**Air-driven sprue gripper on an adjustable elbow arm**

**Who needs it**
- Builders of take-out robots for injection moulding machines, who fit it to their own tooling.
- The robot pulls the sprue from the open mould. The gripper has to be aimed on site for each mould.

**Volume and maker**
- 1,500 sets a year.
- General machine shop that turns, mills, grinds and welds; suppliers for castings, plastics, sheet metal, springs, coatings and pneumatic fittings.

**Gripping**
- Sprues of 3 to 9 mm; jaws open at least 18 mm.
- At least 22 N at each jaw tip at 6 bar.
- Carries 0.2 kg while the robot accelerates at 20 m/s².
- A sprue may stand 1.5 mm off centre and must not be forced to the middle.
- Jaws and aim survive 20 N sideways at the tips, as when a sprue sticks.
- 5 million grips without replacing a part.

**Size and mass**
- Ahead of its mounting, the gripper passes through a 40 x 25 mm opening, jaws open or shut, and reaches no more than 75 mm.
- Complete set under 150 g.

**Aiming**
- Pointing direction adjusts through at least 160 degrees, between outward along the arm and back along it.
- The gripper also turns to any angle about its own axis.
- Set and locked with hand tools.

**Fits into**
- Arm: standard 14 mm tooling clamp, at least 80 mm long.
- Gripper alone: standard 10 mm tooling clamp, 15 mm deep, or two M4 screws 16 mm apart. M5 air connection, from the rear or the face.
- Air: one switched line, 2.5 to 8 bar, 6 x 4 mm hose. Venting releases the sprue.

**Environment**
- 5 to 60 °C, plastic dust, release spray, filtered air.

The designer's answer:

**What the sprue asks for**

The payload needs 0.2 × (9.8 + 20) = 6 N. With 22 N on each side and a friction coefficient of 0.25, the jaws hold 2 × 22 × 0.25 = 11 N, so at 6 bar the 22 N at the tips governs; at 2.5 bar the payload does. The stuck sprue is the structural case: 20 N sideways at the tips, in any aimed position. Air at 8 bar sets the internal loads.

**A sprue that is never quite in the middle**

Parallel jaws would need at least 9 mm of travel each. Two opposed pistons 6.6 mm long with that stroke take 2 × 15.6 = 31 mm of the 40 mm opening, which leaves little for guides and walls. Swinging jaws need less piston travel.

One central piston with a wedge could drive both jaws, but it would move them alike and bend an off-centre sprue. I give each jaw its own piston, with air between the two and no gearing. Both pistons see the same pressure, so the jaws settle where the sprue stands.

The teeth meet at 16.5 degrees, and each jaw may run on to 18. At the tips this reaches a 3 mm sprue about 2.7 mm off centre; at the innermost teeth, about 1.7 mm.

**22 N from a thin body**

The pistons lie across the body, 16 mm behind the pivots. A 12 mm bore gives 113 mm² × 0.6 MPa = 68 N. The cam on the jaw's tail works at 17.3 mm when shut, and the tip lies 35.5 mm from the pivot. The opening spring takes back about 23 N at 6.6 mm. That leaves (68 × 17.3 − 23 × 6.6) / 35.5 = 29 N before friction. A 10 mm bore gives 47 N and less than 19 N at the tip, which is too little.

The body is 15 mm thick, leaving 1.5 mm of wall beside the bore. Hoop stress at 8 bar is 0.8 × 6 / 1.5 = 3.2 MPa. A 1 mm web with a 9 mm hole stays between the cylinders and stops each piston before its seal reaches the air drilling.

The pistons are acetal, which slides well on a greased, hard anodised bore. The gap is 0.07 mm after coating. From 20 to 60 °C acetal outgrows aluminium by about 0.04 mm on this diameter, which leaves 0.03 mm.

**Getting the jaws open again**

With one air line, a spring must open the jaws and send the pistons home. One compression spring between the jaws, 6 mm ahead of the pivots, does both. It is stainless, 0.9 mm wire, 6 mm outside, with 18.5 active coils, at 2.34 N/mm. It is 32 mm free and 26 mm fitted, so it pushes with 6 × 2.34 = 14 N when open. At the cam that is 14 × 6 / 17.8 = 4.7 N, against an estimated 3.3 N of seal drag. A stiffer spring would return more surely but cost grip and life.

Shut, the spring is 22.3 mm long against 18.5 mm solid. Its pockets tilt with the jaws, so it bows; they flare toward the tips to give it room.

Each jaw needs two stops. Open, its tail rests on the side of the core around the cylinders. At 18 degrees a heel meets the core's front. The sealing lip is then 7.4 mm from the middle, inside a core that ends at 10 mm. Without the heel, an empty jaw could run on and let its seal out.

**Teeth and pivots**

The jaws carry 18 teeth each at 1.5 mm pitch, set half a pitch apart so that they interlace. The toothed faces fall back 0.7 degrees from the tips, so the tips meet first.

Jaws are 7075 aluminium, hard anodised for wear. Steel would add about 33 g to the pair and use up all that is left of the 150 g. The most stressed section is the tail, about 3 mm thick some 5 mm above the cam: 90 × 5 / (8 × 3² / 6) = 38 MPa at 8 bar.

Each jaw turns on a hardened 3 mm dowel. With a sprue at the innermost tooth and 8 bar, the pivot takes about 255 N, or 255 / (3 × 7.4) = 11.5 MPa. The dowel slips through the front cheek and is pressed into the back one, which lies on an anvil, so no cheek is bent.

**Aiming without losing the aim**

The gripper's shank turns in a slit clamp head, pinched by one M4 screw. At 2,000 N of screw force, the two sides hold 2 × 2,000 × 0.15 × 5 mm = 3 N m. A 20 N pull at an open tip, 10 mm off axis, asks 0.2 N m.

For the elbow, serrated faces would hold more but only allow steps. One central screw could be slackened by the turning eye. I pinch a plain eye between the head's ear and a disc held by two M4 screws, so the disc cannot turn with the eye. At 1,500 N a screw, the two faces hold 2 × 1,500 × 2 × 0.15 × 9.9 mm = 8.9 N m. The load is at most 20 N × 85 mm = 1.7 N m.

The swivel lies 26 mm from the shank's axis. Pointing back along the arm, the body's 15 mm half-width then passes the knuckle's 10.5 mm half-flange with 0.5 mm to spare. The arm is 14 mm tube with a 10 mm bore. With everything stretched out it sees 20 × 180 / 199 mm³ = 18 MPa.

**Where the hose goes**

A barb on the face would stand out 12.5 mm and make the gripper 27.5 mm thick, over the limit before the hose bends. The air therefore enters through the shank. The head is 22 mm long to carry the swivel, though, and the shank is 15 mm, so a barb would sit down the bore where no spanner reaches. A screwed extension carries the port out behind the head. Its 13 mm collar also keeps the gripper captive while it is aimed. The face port stays for other mountings and is plugged.

**Cut from bar**

At 1,500 sets a year, with accurate bores in most pieces, I machine from bar and tube instead of tooling castings. The body starts as 30 mm round bar: nose and shank are turned, then flats, slot, cylinders and pin seats are milled. Jaws and clamp head are milled, with the head's slit sawn last. Disc, extension and pistons are turned. The knuckle is turned for its spigot, then milled. Radii and open slots suit ordinary cutters. The spring is coiled from wire and stress relieved. Seals, dowels, screws, washers, plug and barb are bought.

**Putting it together and looking after it**

Greased seals go on the pistons, and the pistons go in from both sides. The first jaw is pinned, the spring seated, and the second jaw slid over it and pinned. The plug follows, then a leak and force test.

The knuckle, with a rolled knurl, is pressed into the arm, and head and disc close around its eye. The gripper enters the head from the front; extension and barb follow from behind. Thread locker secures the three screws and the extension; on the screws it is renewed when the aim is changed. All three aiming screws face the same way. Seals and spring are reached by driving out the dowels.

**Check against the brief**

- **Opening:** met, about 20 mm against 18 mm. Sprues of 3 to 9 mm fit.
- **Tip force:** 29 N calculated, about 24 N expected after friction; to be tested.
- **Payload:** 11 N of hold at 6 bar against 6 N; to be tested on real sprues. Missed at 2.5 bar, where 9.5 N at the tips before friction holds less than 5 N. Before release the cylinders need a wider bore in a thicker and slightly longer body, sized to leave at least 6 / (2 × 0.25) = 12 N at the tips after friction at 2.5 bar, and more if real sprues grip worse than 0.25; that loads the cams harder and adds seal drag, so the cams' contact and the opening spring must be worked out again with it.
- **Off-centre sprue:** met for 3 mm sprues, 1.7 mm at the worst tooth. A 9 mm sprue must lie in the outer 14 mm of the jaws.
- **20 N sideways:** met for the jaws, where the 2.3 mm wall behind the spring would alone see 20 × 30 / (2.3 × 8² / 6) = 24 MPa, and for both clamps with the screws tightened. Pointing across the arm, the gripper also loads the knuckle's press fit with 20 N × 77 mm = 1.5 N m; its hold at the loosest fit has to be worked out, and the joint pinned if that falls short. A smooth sprue may slip along the teeth at about 11 N.
- **Life:** to be tested. Bowing raises the spring's stress to an estimated 700 MPa when fully shut; its fatigue has to be worked out, and a stronger wire taken if 304 falls short. The cam's line contact on acetal peaks near 80 MPa at 8 bar, so the pistons need a steel face there if the acetal dents or wears in the test.
- **Opening to pass:** met, 34 x 18 mm at most, within 40 x 25 mm.
- **Reach:** met, 66.4 mm of 75 mm with the jaws open.
- **Mass:** met, about 120 g of 150 g.
- **Aiming:** met, 180 degrees against 160, and all round, with two hex keys. Pointing fully back, the jaws leave only the arm's last 26 mm for its clamp.
- **Mountings and air:** met. The arm is 90 mm long against 80 mm, the shank 15 mm; the screw holes are 16 mm apart, and rear and face have M5 ports.
- **Temperature:** piston fit not shown. Tolerances and swelling in damp must share the 0.03 mm left at 60 °C, or the pistons be turned smaller. Seal and grease life to be tested.
- **Dust and release spray:** to be tested. The cylinders are open at their outer ends; if dirt harms the seals, the pistons need wipers.

Two more points stay open. The return force is slim, so release on venting has to be tested at 5 °C and after standing; if the jaws stick, a stiffer spring must go in with the wider cylinders. And a loss of air drops the sprue. The set's instructions therefore require a non-return valve in the robot's air line, ahead of a switching valve that stays where it is when the power fails. How long the jaws then hold has to be tested before release. A cut hose still opens them, so the instructions also require that the robot's guard encloses the sprue's whole path. A hand valve between the other two lets out the trapped air; it is opened, with the supply shut off, before anyone loosens a fitting or drives out a dowel. Valves and guard are the robot builder's and no part of the set; the builders have yet to be asked whether they will fit them. The wider cylinders aren't in the model yet: it still has the 12 mm bores in the 15 mm body, with the cams and spring worked out for them.

design.py (build123d, millimetres) builds the pieces and their assembly, and ends with product, the parts list, where each made piece names the folder of its shop programs. Its other words: bodies: what moves as one, the first standing still; joins: how the copies of a body hold; joints: a tree, each at 0 in the pose drawn; holds_by: the pair that keeps a setting, or hand, or load; stops: copies that meet at the end of a range; followers: pushed along until they touch; springs: their two ends; order: each copy with the way it comes from, and how far; show: about six seconds of the product at work; stands: false if it is held, hung or bolted down; mounted: what a wall, door or bench holds; part_of: the larger machine; carries: the load of its use; yearly: how many are made in a year; spec: the ratings, loads, sizes and flows of such a product; drives: what moves each axis; tools: tool points with their payload.

FILE: design.py
"""Air between two opposed pistons pushes the tails of the jaws apart, which shuts the teeth; a spring opens them.
The jaws are not geared together, so that they settle on a sprue that stands off centre.
The shank is aimed by hand in a slit clamp head, which swings on a friction swivel at the end of a round arm.
A ribbed extension carries the shank's air port out behind the clamp, where the hose barb stands clear."""
from math import cos, radians, sin, sqrt, tan

from build123d import *


ARM_LEAN = 25                   # from upright
SWIVEL_SET = 45                 # from straight
SWIVEL_SWING = 90               # each way from straight
ROLL_SET = 45

# Threads: ISO metric coarse
M4, M4_PITCH, M4_CLEAR = 4, 0.7, 4.3
M5, M5_PITCH = 5, 0.8
M4_CORE, M5_CORE = M4 - M4_PITCH, M5 - M5_PITCH
M4_HEAD, M4_SEAT = 7, 7.4       # a socket screw's head and its counterbore
M4_KEY, LOW_KEY, SOCKET_DEPTH, SCREW_EDGE = 3, 2.5, 2.2, 0.4       # ISO 4762 and DIN 7984
BREAK = 0.3                     # chamfer at mouths and edges
LEAD = 0.5                      # chamfer that leads a fit in
POINT = 140                     # drill point

# Body: x across the width, y through the thickness (face at -y), z from the shoulder toward the tips
BODY_D, BODY_T, BODY_L, NOSE_R, SHOULDER_EDGE = 30, 15, 42, 9, 0.8
SHANK_D, SHANK_L = 9.95, 15     # 9.98 with its hard coat, for the standard 10 mm tooling clamp
FIX_D, FIX_PITCH, FIX_Z = 4.3, 16, 4        # clearance for two M4 screws
PORT_Z = 4.8                    # both air ports are M5
PORT_THREAD, PORT_DRILL = 6.6, 9            # depths
AIRWAY_D = 2.5
BORE_D, BORE_Z = 12, 13.5       # a cylinder from each side, hard anodised and greased
WEB_T, WEB_BORE = 1, 9          # the ring between them stops each piston before its seal can reach the airway
BORE_MOUTH, BORE_LEAD = 13, 30  # the seals' lead-in starts this far out, so that it runs all round the mouth; its angle
SLOT_W = 8.2
SLOT_LEAD = 0.4                 # leads the jaws in between the cheeks
CORE_X, CORE_Z, CORE_BEVEL = 10, 23, 2      # the core round the bore stops the jaws both ways
CORE_LEAD = 0.3                 # a second lead-in takes the seals' lips under the core's edge
PIVOT_X, PIVOT_Z = 10, 29.5
PIN_D, PIN_DIMPLE, DIMPLE_DEPTH = 3, 1.6, 0.4       # an m6 dowel with a dimpled end
PIN_L = BODY_T                  # flush with the face and the back
# The pin slips through the front cheek and is pressed into the back one, until it meets the anvil on which that lies: no cheek is bent
PIN_GUIDE, PIN_SEAT = 3.01, 2.98
FIX_MOUTH = 0.2                 # chamfer at the fixing holes

# Jaw: about its pivot and standing open; x outward, y toward the tip
JAW_T = 8
JAW_HOLE = 3.08                 # reamed; 3.05 with its hard coat, and greased, it runs on the pin
JAW_SWING = 16.5                # from open until the teeth meet
JAW_OVERRUN = 18                # the heel meets the core
HEEL_REACH, HEEL_LAND = 8, 2    # it bears on a land at its far end, this far from the pivot along the core
HEEL_RELIEF = 0.5               # and falls away from the core nearer the pivot
JAW_REACH, JAW_BACK, TIP_R = 35.5, 5.3, 0.8
TAIL_BACK = 6.5                 # 33 over the tails when shut
TEETH, TOOTH_PITCH, TOOTH_DEPTH = 18, 1.5, 0.65
CREST = -PIVOT_X - 0.25         # shut, the crests at the tip pass the middle and interlace
TOOTH_RAKE = 0.7                # degrees that the toothed face falls back from the tip: the tips meet first, whichever jaw leads
UPPER_GROOVE = 0.15             # from the tip to the first groove
LOWER_GROOVE = UPPER_GROOVE + TOOTH_PITCH / 2
TOOTHED_L = 25.8                # the last teeth lie between the cheeks
CAM_R, CAM_Y = 2, -17.8         # the tail's cam
JAW_FILLET = 2.2
POCKET_W, POCKET_R, SPRING_Y = 6.4, 3, 6    # the spring's pocket at its floor
POCKET_FLARE = 1.3              # its mouth widens toward the tip: room for the spring's bow when the jaws are shut

SPRING_D, SPRING_WIRE, SPRING_COILS, SPRING_FREE, SPRING_L = 6, 0.9, 18.5, 32, 26

# Piston and lip seal, from the piston's inner face outward
PISTON_D, PISTON_L = 11.9, 6.6
PISTON_HOME = WEB_T / 2 + 0.1   # from the middle of the body, with the jaws on their stops
GROOVE_D, GROOVE_Z, GROOVE_W = 8, 1, 2.65
SEAL_W, SEAL_LIP, SEAL_HEEL, SEAL_CUP = 2.4, 0.4, 0.15, 1.5
SEAL_STRETCH = 0.18             # the inner lip stands still, and is stretched over the groove's floor
SEAL_FLARE = 0.12               # the outer lip slides, and is light until the air spreads it; 13% squeeze in all
PISTON_SPEED = 150              # mm/s
WORK_BAR, TOP_BAR = 6, 8
GRIP_FORCE = 22                 # newtons at each tip, at the working pressure
PULL = 20                       # newtons sideways on the jaws, as when a sprue sticks in its bush

# Port plug, hose barb and their washers: catalogue M5 fittings
HEX_AF, HEX_D, HEX_EDGE = 7, 7.8, 0.6
STUD_L, STUD_LEAD, NECK_D, NECK_L = 5, 0.6, 4, 1.1
PLUG_HEAD, BARB_HEX = 2, 3
BARB_ROOT, BARB_D, BARB_STEP, BARB_CONE, BARBS, BARB_NECK = 3.9, 4.8, 3, 1.6, 2, 2.5        # for 6 x 4 polyurethane hose
BARB_BORE = 2.2
BARB_L = BARB_HEX + BARB_NECK + BARBS * BARB_STEP
WASHER_D, WASHER_T = 8.8, 1
WASHER_BORE = 4.8               # smaller than the thread, so that it stays captive on the stud's neck

# Clamp head: x back along its bore from the front face, y along the swivel, z up
HEAD_L, HEAD_T, HEAD_TOP, HEAD_BOTTOM, HEAD_R, HEAD_BEVEL = 22, 16, 13.5, -15, 6.5, 2.5
CLAMP_D, SLIT_W = 10, 1         # 10 H7
PINCH_X, PINCH_Z, PINCH_SEAT = 12, 8, 4.2
PINCH_L = 10
SWIVEL_X, SWIVEL_Z = HEAD_L / 2, -26
EAR_FRONT = -1
EAR_BACK = HEAD_T / 2 - HEAD_BEVEL
NOTCH_X, NOTCH_Z, NOTCH_R = 6, -21.2, 2.2
PILOT_D, PILOT_L = 17.92, 2     # runs in the knuckle's eye
PILOT_FLAT = -19.7              # room for the cutter between pilot and block

# Shank extension: M5 into the shank and M5 for the barb; z back from its sealing face. Its ribbed collar stands behind the clamp
RING_D, RING_L = 13, 5
RING_GAP = 0.5                  # the collar stays off the clamp head, so that the washer is squeezed
STEM_D = 9.5                    # the clamp grips the shank alone
STEM_L = HEAD_L + RING_GAP - SHANK_L - WASHER_T
EXTENSION_L = STEM_L + RING_L
EXTENSION_THREAD, EXTENSION_DRILL = 5.4, 7              # depths of its port
KEY_AF, KEY_DEPTH, KEY_PILOT, PILOT_DEPTH = 3.05, 10, 3.1, 10.5     # a socket to ISO 4762 under the port takes a 3 mm hex key
RING_GROOVES, RING_PITCH, RING_GROOVE_W, RING_GROOVE_DEPTH = 4, 1, 0.5, 0.4

# Swivel disc
DISC_D, DISC_T = 21, 3.5
DISC_PILOT = 2.7                # 0.3 short of the ear's pilot, so that the screws pinch the eye
DISC_SCREWS = (-2.5, 6)         # from its middle, along one line; the outer head stands close by the rim
LOW_HEAD, DISC_SEAT, DISC_SCREW_L = 2.8, 2.9, 12

# Knuckle and arm: about the swivel, z up the arm
EYE_T = 5
EYE_BORE = 18
EYE_FRONT = EAR_FRONT - EYE_T
FLANGE_W, FLANGE_T = 16, 2.5
FLANGE_TOP = -11.2
FLANGE_BOTTOM = FLANGE_TOP - FLANGE_T
SPIGOT_D, SPIGOT_L, SPIGOT_ROOT = 10.32, 16, 0.5    # pressed into the arm
KNURL_L, KNURL_DEPTH = 10, 0.15                     # a straight knurl keys the spigot in the arm; it is rolled but not drawn
ARM_D = 14                      # for the standard 14 mm tooling clamp
ARM_L, ARM_BORE, ARM_SEAT, ARM_SEAT_L = 90, 10, 10.3, 18

UP = (Align.CENTER, Align.CENTER, Align.MIN)
DOWN = (Align.CENTER, Align.CENTER, Align.MAX)


def turned(x, y, angle):
    a = radians(angle)
    return x * cos(a) - y * sin(a), x * sin(a) + y * cos(a)


def opened(x, y):
    """Where a point of the shut jaw lies when the jaw is open."""
    return turned(x, y, -JAW_SWING)


FACE_ANGLE = JAW_SWING - TOOTH_RAKE
FACE_X, FACE_L = turned(CREST, JAW_REACH, -TOOTH_RAKE)      # the tip, with the toothed face turned along y


def on_face(depth, y):
    """Where a point at that depth under the crests lies when the jaw is open."""
    return turned(FACE_X + depth, y, -FACE_ANGLE)


CAM_X = PISTON_HOME + PISTON_L + CAM_R - PIVOT_X
CHEEK_X = sqrt(BODY_D ** 2 - SLOT_W ** 2) / 2
POCKET_FLOOR = SPRING_L / 2 - PIVOT_X
JAW_INSIDE = on_face(0, FACE_L - TOOTHED_L)[0]
SHUT_STROKE, FULL_STROKE = (turned(CAM_X, CAM_Y, a)[0] - CAM_X for a in (JAW_SWING, JAW_OVERRUN))
FIX_HOLES = [(side * FIX_PITCH / 2, FIX_Z) for side in (-1, 1)]
PIVOTS = [(side * PIVOT_X, PIVOT_Z) for side in (1, -1)]
EAR_HOLES = [(SWIVEL_X + x, SWIVEL_Z + z) for x, z in (turned(r, 0, -SWIVEL_SET) for r in DISC_SCREWS)]


def corners(sketch, *points):
    """The vertices of a sketch that lie at the given points."""
    return [sketch.vertices().sort_by_distance((x, y, 0))[0] for x, y in points]


def section(points):
    """Half the section of a round piece about z, from (radius, z) points."""
    with BuildSketch(Plane.XZ) as half:
        Polygon(*points, align=None)
    return half.sketch


def drilled(d, depth):
    """The room that a drill leaves below z = 0, with its point."""
    with BuildPart() as room:
        revolve(section([(0, 0), (d / 2, 0), (d / 2, -depth), (0, -depth - d / 2 / tan(radians(POINT / 2)))]), Axis.Z)
    return room.part


def mouth(d, size):
    """A 45 degree chamfer at the mouth of a hole that goes down from z = 0."""
    with BuildPart() as room:
        Cone(d / 2, d / 2 + size, size, align=DOWN)
    return room.part


def air_port(thread_depth=PORT_THREAD, drill_depth=PORT_DRILL):
    """An M5 port that goes down from z = 0."""
    with BuildPart() as room:
        add(drilled(M5_CORE, drill_depth))
        Cylinder(M5 / 2, thread_depth, align=DOWN)
        add(mouth(M5, BREAK))
    return room.part


def broad_face(y):
    """A face that is square to y and looks away from the middle; on it, points are (x, z) at -y and (x, -z) at +y."""
    return Plane((0, y, 0), x_dir=(1, 0, 0), z_dir=(0, 1 if y > 0 else -1, 0))


CORE = [(CORE_X, BORE_Z), (CORE_X, CORE_Z - CORE_BEVEL), (CORE_X - CORE_BEVEL, CORE_Z)]


def core_lead():
    """The lead-in between the cheeks, which goes down from the core's side at z = 0."""
    with BuildPart() as room:
        Cone(BORE_D / 2, BORE_D / 2 + CORE_LEAD, CORE_LEAD / tan(radians(BORE_LEAD)), align=DOWN)
        Box(BORE_D, SLOT_W, BORE_D, align=(Align.MIN, Align.CENTER, Align.MAX), mode=Mode.INTERSECT)
    return room.part


def make_body():
    r, shank = BODY_D / 2, SHANK_D / 2
    with BuildPart() as body:
        with BuildSketch(Plane.XZ) as half:
            Polygon((0, -SHANK_L), (shank - LEAD, -SHANK_L), (shank, LEAD - SHANK_L), (shank, 0), (r - SHOULDER_EDGE, 0),
                    (r, SHOULDER_EDGE), (r, BODY_L), (0, BODY_L), align=None)
            fillet(corners(half, (r, BODY_L)), NOSE_R)
        revolve(axis=Axis.Z)
        Box(2 * BODY_D, BODY_T, 4 * BODY_L, mode=Mode.INTERSECT)
        # The slot for the jaws leaves two cheeks and the core
        with BuildSketch(Plane.XZ):
            Polygon((0, CORE_Z), *CORE[::-1], (BODY_D, BORE_Z), (BODY_D, 2 * BODY_L), (0, 2 * BODY_L), align=None)
            mirror(about=Plane.YZ)
        extrude(amount=SLOT_W / 2, both=True, mode=Mode.SUBTRACT)
        # Lead-ins for the jaws, along the cheeks' edges
        with BuildSketch(Plane.XY.offset(BORE_Z)):
            x, y = CHEEK_X - SLOT_LEAD, SLOT_W / 2
            Polygon((x, -y), (r, x - r - y), (r, y + r - x), (x, y), align=None)
            mirror(about=Plane.YZ)
        extrude(amount=BODY_L, mode=Mode.SUBTRACT)
        # The two cylinders, the hole in the web between them, and a lead-in at each mouth
        with Locations(*[Plane((0, 0, BORE_Z), z_dir=(side, 0, 0)) for side in (-1, 1)]):
            Cylinder(WEB_BORE / 2, WEB_T, align=UP, mode=Mode.SUBTRACT)
            with Locations((0, 0, WEB_T / 2)):
                Cylinder(BORE_D / 2, BODY_D, align=UP, mode=Mode.SUBTRACT)
            with Locations((0, 0, BORE_MOUTH)):
                Cone(BORE_D / 2, BORE_D / 2 + r * tan(radians(BORE_LEAD)), r, align=UP, mode=Mode.SUBTRACT)
        with Locations(*[Plane((side * CORE_X, 0, BORE_Z), x_dir=(0, 0, 1), z_dir=(side, 0, 0)) for side in (-1, 1)]):
            add(core_lead(), mode=Mode.SUBTRACT)
        # Both ports feed the room between the pistons
        with Locations(Plane((0, 0, -SHANK_L), z_dir=(0, 0, -1)), broad_face(-BODY_T / 2).location * Pos(0, PORT_Z)):
            add(air_port(), mode=Mode.SUBTRACT)
        with Locations((0, 0, -SHANK_L)):
            Cylinder(AIRWAY_D / 2, SHANK_L + BORE_Z, align=UP, mode=Mode.SUBTRACT)
        # Fixing holes and pin seats
        for side, pin_hole in ((-1, PIN_GUIDE), (1, PIN_SEAT)):
            for holes, d, edge in ((FIX_HOLES, FIX_D, FIX_MOUTH), (PIVOTS, pin_hole, BREAK)):
                with Locations(broad_face(side * BODY_T / 2)), Locations(*[(x, -side * z) for x, z in holes]):
                    Cylinder(d / 2, BODY_T / 2, align=DOWN, mode=Mode.SUBTRACT)
                    add(mouth(d, edge), mode=Mode.SUBTRACT)
    return body.part


def jaw_outline():
    """The jaw before its teeth are cut: finger, heel, pad and tail."""
    slope, pad = tan(radians(JAW_SWING)), CORE_X - PIVOT_X
    tip = opened(CREST, JAW_REACH)
    tip_back = (JAW_BACK, tip[1] - (JAW_BACK - tip[0]) * slope)
    heel_root = (JAW_INSIDE, 0)
    land = [turned(x, CORE_Z - PIVOT_Z, -JAW_OVERRUN) for x in (-HEEL_REACH, HEEL_LAND - HEEL_REACH)]
    throat = (pad, (CORE_Z - PIVOT_Z - pad * sin(radians(JAW_OVERRUN))) / cos(radians(JAW_OVERRUN)) + HEEL_RELIEF)
    cam_start = (pad, CAM_Y + sqrt(CAM_R ** 2 - (CAM_X - pad) ** 2))
    cam_shut = turned(CAM_X, CAM_Y, JAW_SWING)
    cam_end, tail_end = opened(cam_shut[0], cam_shut[1] - CAM_R), opened(TAIL_BACK, cam_shut[1] - CAM_R)
    knee = (JAW_BACK, tail_end[1] + (JAW_BACK - tail_end[0]) / slope)
    with BuildSketch() as outline:
        with BuildLine():
            Polyline(cam_end, tail_end, knee, tip_back, tip, on_face(0, FACE_L - TOOTHED_L), heel_root, *land, throat, cam_start)
            ThreePointArc(cam_start, (CAM_X - CAM_R, CAM_Y), cam_end)
        make_face()
        fillet(corners(outline, heel_root, throat, cam_start), JAW_FILLET)
        fillet(corners(outline, tip_back, land[0]), TIP_R)
    return outline.sketch


def grooves(first):
    """How far from the pivot the grooves between the teeth lie."""
    return [FACE_L - first - k * TOOTH_PITCH for k in range(TEETH)]


def pocket_section(flare, more=0):
    """The spring's pocket seen along the spring, as (y, z) of the jaw; more widens it all round."""
    with BuildSketch() as outline:
        with Locations((SPRING_Y + flare / 2, 0)):
            RectangleRounded(POCKET_W + flare + 2 * more, POCKET_W + 2 * more, POCKET_R + more)
    return outline.sketch


def toothed_jaw(first):
    with BuildPart() as jaw:
        extrude(jaw_outline(), JAW_T / 2, both=True)
        chamfer(jaw.edges().filter_by(Plane.XY), BREAK)
        with BuildSketch():
            with Locations(*[Location(on_face(TOOTH_DEPTH - TOOTH_PITCH, y), -FACE_ANGLE) for y in grooves(first)]):
                RegularPolygon(TOOTH_PITCH, 4)
        extrude(amount=JAW_T / 2, both=True, mode=Mode.SUBTRACT)
        Cylinder(JAW_HOLE / 2, JAW_T, mode=Mode.SUBTRACT)
        with Locations(*[Plane((0, 0, side * JAW_T / 2), z_dir=(0, 0, side)) for side in (-1, 1)]):
            add(mouth(JAW_HOLE, BREAK), mode=Mode.SUBTRACT)
        # The spring's pocket, and the lead-in at its mouth
        inside = Plane.YZ.offset(JAW_INSIDE)
        loft([Plane.YZ.offset(POCKET_FLOOR) * pocket_section(0), inside * pocket_section(POCKET_FLARE)], mode=Mode.SUBTRACT)
        extrude(inside * pocket_section(POCKET_FLARE, BREAK), 2 * BREAK, taper=45, mode=Mode.SUBTRACT)
    return jaw.part


def make_upper_jaw():
    return toothed_jaw(UPPER_GROOVE)


def make_lower_jaw():
    return toothed_jaw(LOWER_GROOVE)


def make_piston():
    r = PISTON_D / 2
    with BuildPart() as piston:
        revolve(section([(0, 0), (r - BREAK, 0), (r, BREAK), (r, PISTON_L - LEAD), (r - LEAD, PISTON_L), (0, PISTON_L)]), Axis.Z)
        revolve(section([(GROOVE_D / 2, GROOVE_Z), (r, GROOVE_Z), (r, GROOVE_Z + GROOVE_W), (GROOVE_D / 2, GROOVE_Z + GROOVE_W)]),
                Axis.Z, mode=Mode.SUBTRACT)
    return piston.part


def make_lip_seal():
    """Its lips stand free at z = 0; bore and groove press them together."""
    inner, outer = GROOVE_D / 2, BORE_D / 2
    middle = (inner + outer) / 2
    with BuildPart() as seal:
        revolve(section([(inner - SEAL_STRETCH, 0), (inner - SEAL_STRETCH + SEAL_LIP, 0), (middle - BREAK, SEAL_CUP), (middle + BREAK, SEAL_CUP),
                         (outer + SEAL_FLARE - SEAL_LIP, 0), (outer + SEAL_FLARE, 0), (outer - SEAL_HEEL, SEAL_W), (inner, SEAL_W)]), Axis.Z)
    return seal.part


def make_spring():
    with BuildPart() as spring:
        Cylinder(SPRING_D / 2, SPRING_L, align=UP)
        Cylinder(SPRING_D / 2 - SPRING_WIRE, SPRING_L, align=UP, mode=Mode.SUBTRACT)
    return spring.part


def make_pivot_pin():
    with BuildPart() as pin:
        Cylinder(PIN_D / 2, PIN_L, align=UP)
        chamfer(pin.edges().filter_by(GeomType.CIRCLE), BREAK)
        Cone(PIN_DIMPLE / 2, 0, DIMPLE_DEPTH, align=UP, mode=Mode.SUBTRACT)
    return pin.part


STUD_OUTLINE = [(M5 / 2 - STUD_LEAD, -STUD_L), (M5 / 2, STUD_LEAD - STUD_L), (M5 / 2, -NECK_L), (NECK_D / 2, -NECK_L), (NECK_D / 2, 0)]


def stud_and_head(height):
    """The M5 stud, its neck and the round blank of the hexagon, as (radius, z) from the stud's end."""
    return [*STUD_OUTLINE, (HEX_D / 2, 0), (HEX_D / 2, height - BREAK), (HEX_D / 2 - HEX_EDGE, height)]


def hexagon():
    with BuildSketch() as flats:
        RegularPolygon(HEX_AF / 2, 6, major_radius=False)
    return flats.sketch


def make_port_plug():
    with BuildPart() as plug:
        revolve(section([(0, -STUD_L), *stud_and_head(PLUG_HEAD), (0, PLUG_HEAD)]), Axis.Z)
        extrude(hexagon(), BARB_L, both=True, mode=Mode.INTERSECT)
    return plug.part


def barbs():
    """The nipple, as (radius, z) from the hexagon to its end."""
    points = [(BARB_ROOT / 2, BARB_HEX)]
    for k in range(BARBS):
        z = BARB_HEX + BARB_NECK + k * BARB_STEP
        points += [(BARB_ROOT / 2, z), (BARB_D / 2, z), (BARB_D / 2, z + BREAK), (BARB_ROOT / 2, z + BREAK + BARB_CONE)]
    return points + [(BARB_ROOT / 2, BARB_L - BREAK), (BARB_ROOT / 2 - BREAK, BARB_L)]


def make_hose_barb():
    with BuildPart() as barb:
        revolve(section([(BARB_BORE / 2, -STUD_L), *stud_and_head(BARB_HEX), *barbs(), (BARB_BORE / 2, BARB_L)]), Axis.Z)
        extrude(hexagon(), BARB_L, both=True, mode=Mode.INTERSECT)
    return barb.part


def make_sealing_washer():
    with BuildPart() as washer:
        Cylinder(WASHER_D / 2, WASHER_T, align=UP)
        Cylinder(WASHER_BORE / 2, WASHER_T, align=UP, mode=Mode.SUBTRACT)
    return washer.part


def head_outline(notch=True):
    """The clamp head seen along the swivel, as (x, z): block, notch and round ear."""
    with BuildSketch() as outline:
        with BuildLine():
            Polyline((HEAD_L, SWIVEL_Z), (HEAD_L, HEAD_TOP), (0, HEAD_TOP), (0, SWIVEL_Z))
            ThreePointArc((0, SWIVEL_Z), (SWIVEL_X, SWIVEL_Z - HEAD_L / 2), (HEAD_L, SWIVEL_Z))
        make_face()
        fillet(corners(outline, (0, HEAD_TOP), (HEAD_L, HEAD_TOP)), HEAD_R)
        if notch:
            with Locations((0, (HEAD_BOTTOM + NOTCH_Z) / 2)):
                RectangleRounded(2 * NOTCH_X, HEAD_BOTTOM - NOTCH_Z, NOTCH_R, mode=Mode.SUBTRACT)
    return outline.sketch


def make_clamp_head():
    half, low = HEAD_T / 2, SWIVEL_Z - HEAD_L
    with BuildPart() as head:
        # Block and ear seen along the bore, the pilot on the ear, and the outline through both
        with BuildSketch(Plane.YZ):
            Polygon((-half, HEAD_TOP), (-half, HEAD_BOTTOM + HEAD_BEVEL), (HEAD_BEVEL - half, HEAD_BOTTOM), (EAR_FRONT, HEAD_BOTTOM),
                    (EAR_FRONT, low), (EAR_BACK, low), (EAR_BACK, HEAD_BOTTOM), (half, HEAD_BOTTOM + HEAD_BEVEL), (half, HEAD_TOP), align=None)
        extrude(amount=HEAD_L, dir=(1, 0, 0))
        with Locations(broad_face(EAR_FRONT)), Locations((SWIVEL_X, SWIVEL_Z)):
            Cylinder(PILOT_D / 2, PILOT_L - BREAK, align=UP)
            with Locations((0, 0, PILOT_L)):
                Cone(PILOT_D / 2, PILOT_D / 2 - BREAK, BREAK, align=DOWN)
        with Locations((0, EAR_FRONT, PILOT_FLAT)):
            Box(HEAD_L, PILOT_L, HEAD_BOTTOM - PILOT_FLAT, align=(Align.MIN, Align.MAX, Align.MIN), mode=Mode.SUBTRACT)
        extrude(Plane.XZ * head_outline(), half, both=True, mode=Mode.INTERSECT)
        # The clamp: bore, pinch screw and slit
        with Locations(Plane((0, 0, 0), z_dir=(-1, 0, 0)), Plane((HEAD_L, 0, 0), z_dir=(1, 0, 0))):
            Cylinder(CLAMP_D / 2, HEAD_L / 2, align=DOWN, mode=Mode.SUBTRACT)
            add(mouth(CLAMP_D, LEAD), mode=Mode.SUBTRACT)
        with Locations(broad_face(-half)), Locations((PINCH_X, PINCH_Z)):
            CounterBoreHole(M4_CLEAR / 2, M4_SEAT / 2, PINCH_SEAT, half)
            Hole(M4 / 2, HEAD_T)
            add(mouth(M4_SEAT, BREAK), mode=Mode.SUBTRACT)
        with Locations((HEAD_L / 2, 0, 0)):
            Box(HEAD_L, SLIT_W, HEAD_TOP, align=UP, mode=Mode.SUBTRACT)
        with Locations(broad_face(EAR_FRONT - PILOT_L)), Locations(*EAR_HOLES):
            Hole(M4 / 2, HEAD_T)
    return head.part


RING_GROOVE_Z = [EXTENSION_L - (k + 1) * RING_PITCH - RING_GROOVE_W / 2 for k in range(RING_GROOVES)]
STEM_OUTLINE = [(STEM_D / 2 - BREAK, 0), (STEM_D / 2, BREAK), (STEM_D / 2, STEM_L), (RING_D / 2, STEM_L)]


def make_shank_extension():
    r, bore = RING_D / 2, BARB_BORE / 2
    with BuildPart() as extension:
        with BuildSketch(Plane.XZ):
            Polygon((bore, -STUD_L), *STUD_OUTLINE, *STEM_OUTLINE, (r, EXTENSION_L - BREAK), (r - BREAK, EXTENSION_L), (bore, EXTENSION_L), align=None)
            with Locations(*[(r, z) for z in RING_GROOVE_Z]):
                Rectangle(2 * RING_GROOVE_DEPTH, RING_GROOVE_W, align=(Align.CENTER, Align.MIN), mode=Mode.SUBTRACT)
        revolve(axis=Axis.Z)
        with Locations((0, 0, EXTENSION_L)):
            add(air_port(EXTENSION_THREAD, EXTENSION_DRILL), mode=Mode.SUBTRACT)
            add(drilled(KEY_PILOT, PILOT_DEPTH), mode=Mode.SUBTRACT)
        with BuildSketch(Plane.XY.offset(EXTENSION_L)):
            RegularPolygon(KEY_AF / 2, 6, major_radius=False)
        extrude(amount=-KEY_DEPTH, mode=Mode.SUBTRACT)
    return extension.part


def make_swivel_disc():
    r, pilot = DISC_D / 2, PILOT_D / 2
    with BuildPart() as disc:
        revolve(section([(0, -DISC_PILOT), (pilot - BREAK, -DISC_PILOT), (pilot, BREAK - DISC_PILOT), (pilot, 0), (r, 0),
                         (r, DISC_T - BREAK), (r - BREAK, DISC_T), (0, DISC_T)]), Axis.Z)
        with Locations(*[(x, 0, DISC_T) for x in DISC_SCREWS]):
            CounterBoreHole(M4_CLEAR / 2, M4_SEAT / 2, DISC_SEAT)
    return disc.part


def make_knuckle():
    spigot, end = SPIGOT_D / 2, FLANGE_BOTTOM - SPIGOT_L
    with BuildPart() as knuckle:
        revolve(section([(0, end), (spigot - BREAK, end), (spigot, end + 2 * LEAD), (spigot, FLANGE_BOTTOM), (0, FLANGE_BOTTOM)]), Axis.Z)
        with Locations((0, 0, FLANGE_TOP)):
            Box(DISC_D, FLANGE_W, FLANGE_T, align=DOWN)
        fillet(knuckle.edges().filter_by(GeomType.CIRCLE).sort_by(Axis.Z)[-1], SPIGOT_ROOT)
        with BuildSketch(broad_face(EAR_FRONT)):
            Circle(DISC_D / 2)
            Rectangle(DISC_D, -FLANGE_TOP, align=(Align.CENTER, Align.MAX))
            Circle(EYE_BORE / 2, mode=Mode.SUBTRACT)
        extrude(amount=EYE_T)
        chamfer(knuckle.edges().filter_by(GeomType.CIRCLE).filter_by(lambda e: abs(e.radius - EYE_BORE / 2) < 1e-6), BREAK)
    return knuckle.part


def make_arm():
    r, bore, seat = ARM_D / 2, ARM_BORE / 2, ARM_SEAT / 2
    with BuildPart() as arm:
        revolve(section([(seat + LEAD, 0), (r - BREAK, 0), (r, -BREAK), (r, LEAD - ARM_L), (r - LEAD, -ARM_L), (bore + BREAK, -ARM_L),
                         (bore, BREAK - ARM_L), (bore, -ARM_SEAT_L), (seat, -ARM_SEAT_L), (seat, -LEAD)]), Axis.Z)
    return arm.part


def socket_screw(length, head, key):
    with BuildPart() as screw:
        revolve(section([(0, -length), (M4 / 2 - SCREW_EDGE, -length), (M4 / 2, SCREW_EDGE - length), (M4 / 2, 0), (M4_HEAD / 2, 0),
                         (M4_HEAD / 2, head - SCREW_EDGE), (M4_HEAD / 2 - SCREW_EDGE, head), (0, head)]), Axis.Z)
        with BuildSketch(Plane.XY.offset(head)):
            RegularPolygon(key / 2, 6, major_radius=False)
        extrude(amount=-SOCKET_DEPTH, mode=Mode.SUBTRACT)
    return screw.part


def make_pinch_screw():
    return socket_screw(PINCH_L, M4, M4_KEY)


def make_swivel_screw():
    return socket_screw(DISC_SCREW_L, LOW_HEAD, LOW_KEY)


# Where the links stand
SWIVEL_HEIGHT = (ARM_L - FLANGE_BOTTOM) * cos(radians(ARM_LEAN)) + ARM_D / 2 * sin(radians(ARM_LEAN))
AT_ARM = Pos(0, 0, SWIVEL_HEIGHT) * Rot(0, ARM_LEAN, 0)
AT_HEAD = AT_ARM * Rot(0, -SWIVEL_SET, 0) * Pos(-SWIVEL_X, 0, -SWIVEL_Z)
AT_GRIPPER = AT_HEAD * Rot(-ROLL_SET, 0, 0) * Rot(0, -90, 0)
AT_DISC = AT_ARM * Pos(0, EYE_FRONT, 0) * Rot(90, 0, 0)
AT_FACE_PORT = AT_GRIPPER * Pos(0, -BODY_T / 2, PORT_Z) * Rot(90, 0, 0)
AT_REAR_PORT = AT_GRIPPER * Pos(0, 0, -SHANK_L) * Rot(180, 0, 0)
AT_BARB_PORT = AT_REAR_PORT * Pos(0, 0, WASHER_T + EXTENSION_L)
AT_SIDES = [AT_GRIPPER, AT_GRIPPER * Rot(0, 0, 180)]        # upper, lower
AT_JAWS = [side * Pos(PIVOT_X, 0, PIVOT_Z) * Rot(90, 0, 0) for side in AT_SIDES]
AT_PISTONS = [side * Pos(PISTON_HOME, 0, BORE_Z) * Rot(0, 90, 0) for side in AT_SIDES]
AT_SPRING = AT_GRIPPER * Pos(-SPRING_L / 2, 0, PIVOT_Z + SPRING_Y) * Rot(0, 90, 0)

if __name__ == "__main__":
    piston, seal, pin, washer, swivel_screw = make_piston(), make_lip_seal(), make_pivot_pin(), make_sealing_washer(), make_swivel_screw()
    assembly = Compound(children=[
        AT_ARM * Pos(0, 0, FLANGE_BOTTOM) * make_arm(),  # Arm-1
        AT_ARM * make_knuckle(),  # Knuckle-1
        AT_HEAD * make_clamp_head(),  # Clamp head-1
        AT_DISC * make_swivel_disc(),  # Swivel disc-1
        *[AT_DISC * Pos(x, 0, DISC_T - DISC_SEAT) * swivel_screw for x in DISC_SCREWS],  # Swivel screw
        AT_HEAD * Pos(PINCH_X, PINCH_SEAT - HEAD_T / 2, PINCH_Z) * Rot(90, 0, 0) * make_pinch_screw(),  # Pinch screw-1
        AT_GRIPPER * make_body(),  # Body-1
        AT_JAWS[0] * make_upper_jaw(),  # Upper jaw-1
        AT_JAWS[1] * make_lower_jaw(),  # Lower jaw-1
        *[AT_GRIPPER * Pos(x, -BODY_T / 2, z) * Rot(-90, 0, 0) * pin for x, z in PIVOTS],  # Pivot pin
        *[at * piston for at in AT_PISTONS],  # Piston
        *[at * Pos(0, 0, GROOVE_Z + GROOVE_W - SEAL_W) * seal for at in AT_PISTONS],  # Lip seal
        AT_SPRING * make_spring(),  # Spring-1
        *[at * washer for at in (AT_FACE_PORT, AT_REAR_PORT, AT_BARB_PORT)],  # Sealing washer
        AT_FACE_PORT * Pos(0, 0, WASHER_T) * make_port_plug(),  # Port plug-1
        AT_REAR_PORT * Pos(0, 0, WASHER_T) * make_shank_extension(),  # Shank extension-1
        AT_BARB_PORT * Pos(0, 0, WASHER_T) * make_hose_barb(),  # Hose barb-1
    ])


def point(at, x=0, y=0, z=0):
    return list((at * Pos(x, y, z)).position)


def way(at, x=0, y=0, z=0):
    return list((at * Pos(x, y, z)).position - at.position)


def thread(male, d, pitch, start, end):
    return {"male": male, "d": d, "pitch": pitch, "from": start, "to": end}


def thrust(bar):
    """What one piston pushes with, in newtons."""
    return round(bar / 10 * Circle(BORE_D / 2).area)


def fitting(copy, washer, port):
    """The steps that snap a washer over a stud's thread onto its neck, and screw both into their port."""
    name = f"{copy[:-2].lower()} with washer"
    return [{"group": name, "steps": [{"put": [copy]}, {"put": [washer], "from": way(port, z=-1), "travel": 8}]},
            {"put": [f"@{name}"], "from": way(port, z=1), "travel": 15}]


BLACK = "#17171a anodised aluminium"
STUD = [thread(True, M5, M5_PITCH, [0, 0, -NECK_L], [0, 0, -STUD_L])]
FITTINGS = [("Port plug-1", "Sealing washer-1", AT_FACE_PORT), ("Shank extension-1", "Sealing washer-2", AT_REAR_PORT),
            ("Hose barb-1", "Sealing washer-3", AT_BARB_PORT)]
SIDES = [("upper", "Upper jaw-1", "Piston-1"), ("lower", "Lower jaw-1", "Piston-2")]

product = {
    "name": "Pneumatic sprue gripper on an elbow arm",
    "yearly": 1500,
    "part_of": "take-out robot of an injection moulding machine",
    "stands": False,
    "mounted": ["Arm-1"],
    "pieces": {
        "Arm": {"folder": "arm", "material": "aluminium 6061-T6", "finish": BLACK},
        "Knuckle": {"folder": "knuckle", "material": "aluminium 7075-T6", "finish": BLACK},
        "Clamp head": {"folder": "clamp_head", "material": "aluminium 6061-T6", "finish": BLACK,
                       "threads": [thread(False, M4, M4_PITCH, [PINCH_X, SLIT_W / 2, PINCH_Z], [PINCH_X, HEAD_T / 2, PINCH_Z]),
                                   *[thread(False, M4, M4_PITCH, [x, EAR_FRONT - PILOT_L, z], [x, EAR_BACK, z]) for x, z in EAR_HOLES]]},
        "Swivel disc": {"folder": "swivel_disc", "material": "aluminium 6061-T6", "finish": BLACK},
        "Shank extension": {"folder": "shank_extension", "material": "aluminium 7075-T6", "finish": BLACK,
                            "threads": [*STUD, thread(False, M5, M5_PITCH, [0, 0, EXTENSION_L], [0, 0, EXTENSION_L - EXTENSION_THREAD])]},
        "Body": {"folder": "body", "material": "aluminium 6061-T6", "finish": BLACK,
                 "threads": [thread(False, M5, M5_PITCH, [0, 0, -SHANK_L], [0, 0, PORT_THREAD - SHANK_L]),
                             thread(False, M5, M5_PITCH, [0, -BODY_T / 2, PORT_Z], [0, PORT_THREAD - BODY_T / 2, PORT_Z])]},
        "Upper jaw": {"folder": "upper_jaw", "material": "aluminium 7075-T6", "finish": BLACK},
        "Lower jaw": {"folder": "lower_jaw", "material": "aluminium 7075-T6", "finish": BLACK},
        "Piston": {"folder": "piston", "material": "acetal (POM)", "finish": "black plastic"},
        "Spring": {"folder": "spring", "material": "stainless steel 304", "finish": "stainless steel"},
        "Port plug": {"bought": f"blanking plug M5, hexagon {HEX_AF}, nickel-plated brass", "material": "brass C360", "finish": "nickel",
                      "grams": 1.4, "threads": STUD},
        "Hose barb": {"bought": f"barb fitting M5 for 6 x 4 polyurethane hose, hexagon {HEX_AF}, nickel-plated brass, 10 bar", "material": "brass C360",
                      "finish": "nickel", "grams": 2.1, "threads": STUD},
        "Pivot pin": {"bought": f"hardened and ground stainless dowel pin {PIN_D} m6 x {PIN_L}", "material": "stainless steel 420",
                      "finish": "stainless steel", "grams": 0.8},
        "Lip seal": {"bought": "pneumatic piston lip seal 12 x 8 x 2.4, NBR 75 Shore A, 10 bar", "material": "rubber NBR",
                     "finish": "black rubber", "grams": 0.15},
        "Sealing washer": {"bought": f"captive red nylon sealing washer for M5 air ports, {WASHER_BORE} x {WASHER_D} x {WASHER_T}", "material": "PA6",
                           "finish": "#b0182c plastic", "grams": 0.05},
        # All three screws and the extension's stud go in with medium thread locker, which joins doesn't list
        "Pinch screw": {"bought": f"ISO4762 M4x{PINCH_L}", "finish": "blackened steel"},
        "Swivel screw": {"bought": f"low-head socket screw DIN 7984 M4x{DISC_SCREW_L}, 8.8", "material": "bolt steel 23MnB4",
                         "finish": "blackened steel", "grams": 1.7, "threads": [thread(True, M4, M4_PITCH, [0, 0, 0], [0, 0, -DISC_SCREW_L])]},
    },
    "bodies": {
        "arm": ["Arm-1", "Knuckle-1"],
        "head": ["Clamp head-1", "Swivel disc-1", "Swivel screw-1", "Swivel screw-2", "Pinch screw-1"],
        "gripper": ["Body-1", "Pivot pin-1", "Pivot pin-2", "Sealing washer-1", "Sealing washer-2", "Sealing washer-3", "Port plug-1",
                    "Shank extension-1", "Hose barb-1", "Spring-1"],
        "upper piston": ["Piston-1", "Lip seal-1"],
        "lower piston": ["Piston-2", "Lip seal-2"],
        "upper jaw": ["Upper jaw-1"],
        "lower jaw": ["Lower jaw-1"],
    },
    "joins": [["Knuckle-1", "Arm-1", "press"], ["Pivot pin-1", "Body-1", "press"], ["Pivot pin-2", "Body-1", "press"],
              *[[washer, copy, "snap"] for copy, washer, _ in FITTINGS]],
    "joints": [
        # Swivel and roll are set by hand with their screws slack, and locked for work
        {"name": "swivel", "type": "hinge", "on": "arm", "moves": "head", "at": point(AT_ARM, y=EAR_FRONT - EYE_T / 2), "axis": [0, -1, 0],
         "range": [-SWIVEL_SWING - SWIVEL_SET, SWIVEL_SWING - SWIVEL_SET], "holds_by": ["Swivel disc-1", "Knuckle-1"]},
        {"name": "roll", "type": "hinge", "on": "head", "moves": "gripper", "at": point(AT_GRIPPER, z=-SHANK_L / 2),
         "axis": way(AT_GRIPPER, z=1), "holds_by": ["Clamp head-1", "Body-1"]},
        *[{"name": f"{side} piston", "type": "slide", "on": "gripper", "moves": f"{side} piston", "at": point(at, z=PISTON_L / 2),
           "axis": way(at, z=1), "range": [0, FULL_STROKE]} for (side, _, _), at in zip(SIDES, AT_PISTONS)],
        *[{"name": f"{side} jaw", "type": "hinge", "on": "gripper", "moves": f"{side} jaw", "at": point(at),
           "axis": way(at, z=1), "range": [0, JAW_OVERRUN]} for (side, _, _), at in zip(SIDES, AT_JAWS)],
    ],
    "stops": [{"joint": f"{side} jaw", "at": angle, "between": [jaw, "Body-1"]} for side, jaw, _ in SIDES for angle in (0, JAW_OVERRUN)],
    "followers": [{"joint": f"{side} jaw", "between": [jaw, piston], "toward": -1} for side, jaw, piston in SIDES],
    "springs": [{"copy": "Spring-1", "from": ["lower jaw", point(AT_SPRING)], "to": ["upper jaw", point(AT_SPRING, z=SPRING_L)]}],
    # Supply: filtered air at 2.5 to 8 bar from a 3/2 valve on the host robot, by a 6 x 4 hose to the barb; venting opens the jaws.
    # It runs through the barb, the extension, the shank and the airway to the room between the pistons. There are no electrics.
    "drives": [{"joint": f"{side} piston", "by": ["Body-1", piston], "rated": thrust(WORK_BAR), "peak": thrust(TOP_BAR), "speed": PISTON_SPEED}
               for side, _, piston in SIDES],
    "tools": [{"on": "Body-1", "at": point(AT_GRIPPER, z=(BODY_L + PIVOT_Z + JAW_REACH) / 2), "payload_kg": 0.2}],
    # Cylinders, seals, cams, pivots and spring pockets are greased at assembly with an NLGI 2 pneumatic grease that suits NBR, -20 to 80 C
    "order": [
        {"put": ["Arm-1"]},
        {"put": ["Knuckle-1"], "from": way(AT_ARM, z=1), "travel": 25},
        {"put": ["Clamp head-1"], "from": [0, 1, 0], "travel": 25},
        {"put": ["Swivel disc-1"], "from": [0, -1, 0], "travel": 15},
        {"put": ["Swivel screw-1", "Swivel screw-2"], "from": [0, -1, 0], "travel": 20},
        {"group": "gripper", "steps": [
            {"put": ["Body-1"]},
            *[step for k, at in enumerate(AT_PISTONS, 1) for step in (
                {"group": f"piston {k}", "steps": [{"put": [f"Piston-{k}"]}, {"put": [f"Lip seal-{k}"], "from": way(at, z=-1), "travel": 10}]},
                {"put": [f"@piston {k}"], "from": way(at, z=1), "travel": 20})],
            {"put": ["Upper jaw-1"], "from": way(AT_JAWS[0], x=1), "travel": 20},
            {"put": ["Pivot pin-1"], "from": way(AT_GRIPPER, y=-1), "travel": 20},
            {"put": ["Spring-1"], "from": way(AT_JAWS[1], x=1), "travel": 35},
            {"put": ["Lower jaw-1"], "from": way(AT_JAWS[1], x=1), "travel": 25},
            {"put": ["Pivot pin-2"], "from": way(AT_GRIPPER, y=-1), "travel": 20},
            *fitting(*FITTINGS[0])]},
        {"put": ["@gripper"], "from": way(AT_GRIPPER, z=1), "travel": 40},
        {"put": ["Pinch screw-1"], "from": [0, -1, 0], "travel": 20},
        *fitting(*FITTINGS[1]),
        *fitting(*FITTINGS[2]),
    ],
    "show": [
        {"move": {"upper piston": SHUT_STROKE, "lower piston": SHUT_STROKE}, "seconds": 0.6},
        {"move": {"upper piston": 0, "lower piston": 0}, "seconds": 0.6},
        {"move": {"swivel": -SWIVEL_SWING, "roll": 2 * ROLL_SET}, "seconds": 1.5},
        {"move": {"upper piston": SHUT_STROKE, "lower piston": SHUT_STROKE}, "seconds": 0.6},
        {"move": {"upper piston": 0, "lower piston": 0}, "seconds": 0.6},
        {"move": {"swivel": 0, "roll": 0}, "seconds": 1.5},
        {"move": {"upper piston": SHUT_STROKE, "lower piston": SHUT_STROKE}, "seconds": 0.5},
        {"move": {"upper piston": 0, "lower piston": 0}, "seconds": 0.5},
    ],
    "carries": [{"on": ["Upper jaw-1", "Lower jaw-1"], "newtons": PULL, "way": way(AT_GRIPPER, y=1)}],
    "spec": {
        "grams": 49 + 67,
        "mates": [["Body-1", "M5"], ["Body-1", f"holes {FIX_PITCH}"]],
        "loads": [{"in": "Body-1", "bar": TOP_BAR}],
        # Single-acting: "out" is the room between the pistons, and the air leaves by the way that it came
        "flows": [{"of": "air", "bar": WORK_BAR, "in": point(AT_BARB_PORT, z=WASHER_T + BARB_L - 1),
                   "out": point(AT_GRIPPER, z=BORE_Z - BORE_D / 2 + 1), "bore": 1.5}],
        "work": [{"drive": f"{side} piston", "by": "fluid", "out": f"{side} jaw", "travel": JAW_SWING, "newtons": GRIP_FORCE * JAW_REACH,
                  "rated": thrust(WORK_BAR)} for side, _, _ in SIDES],
    },
}
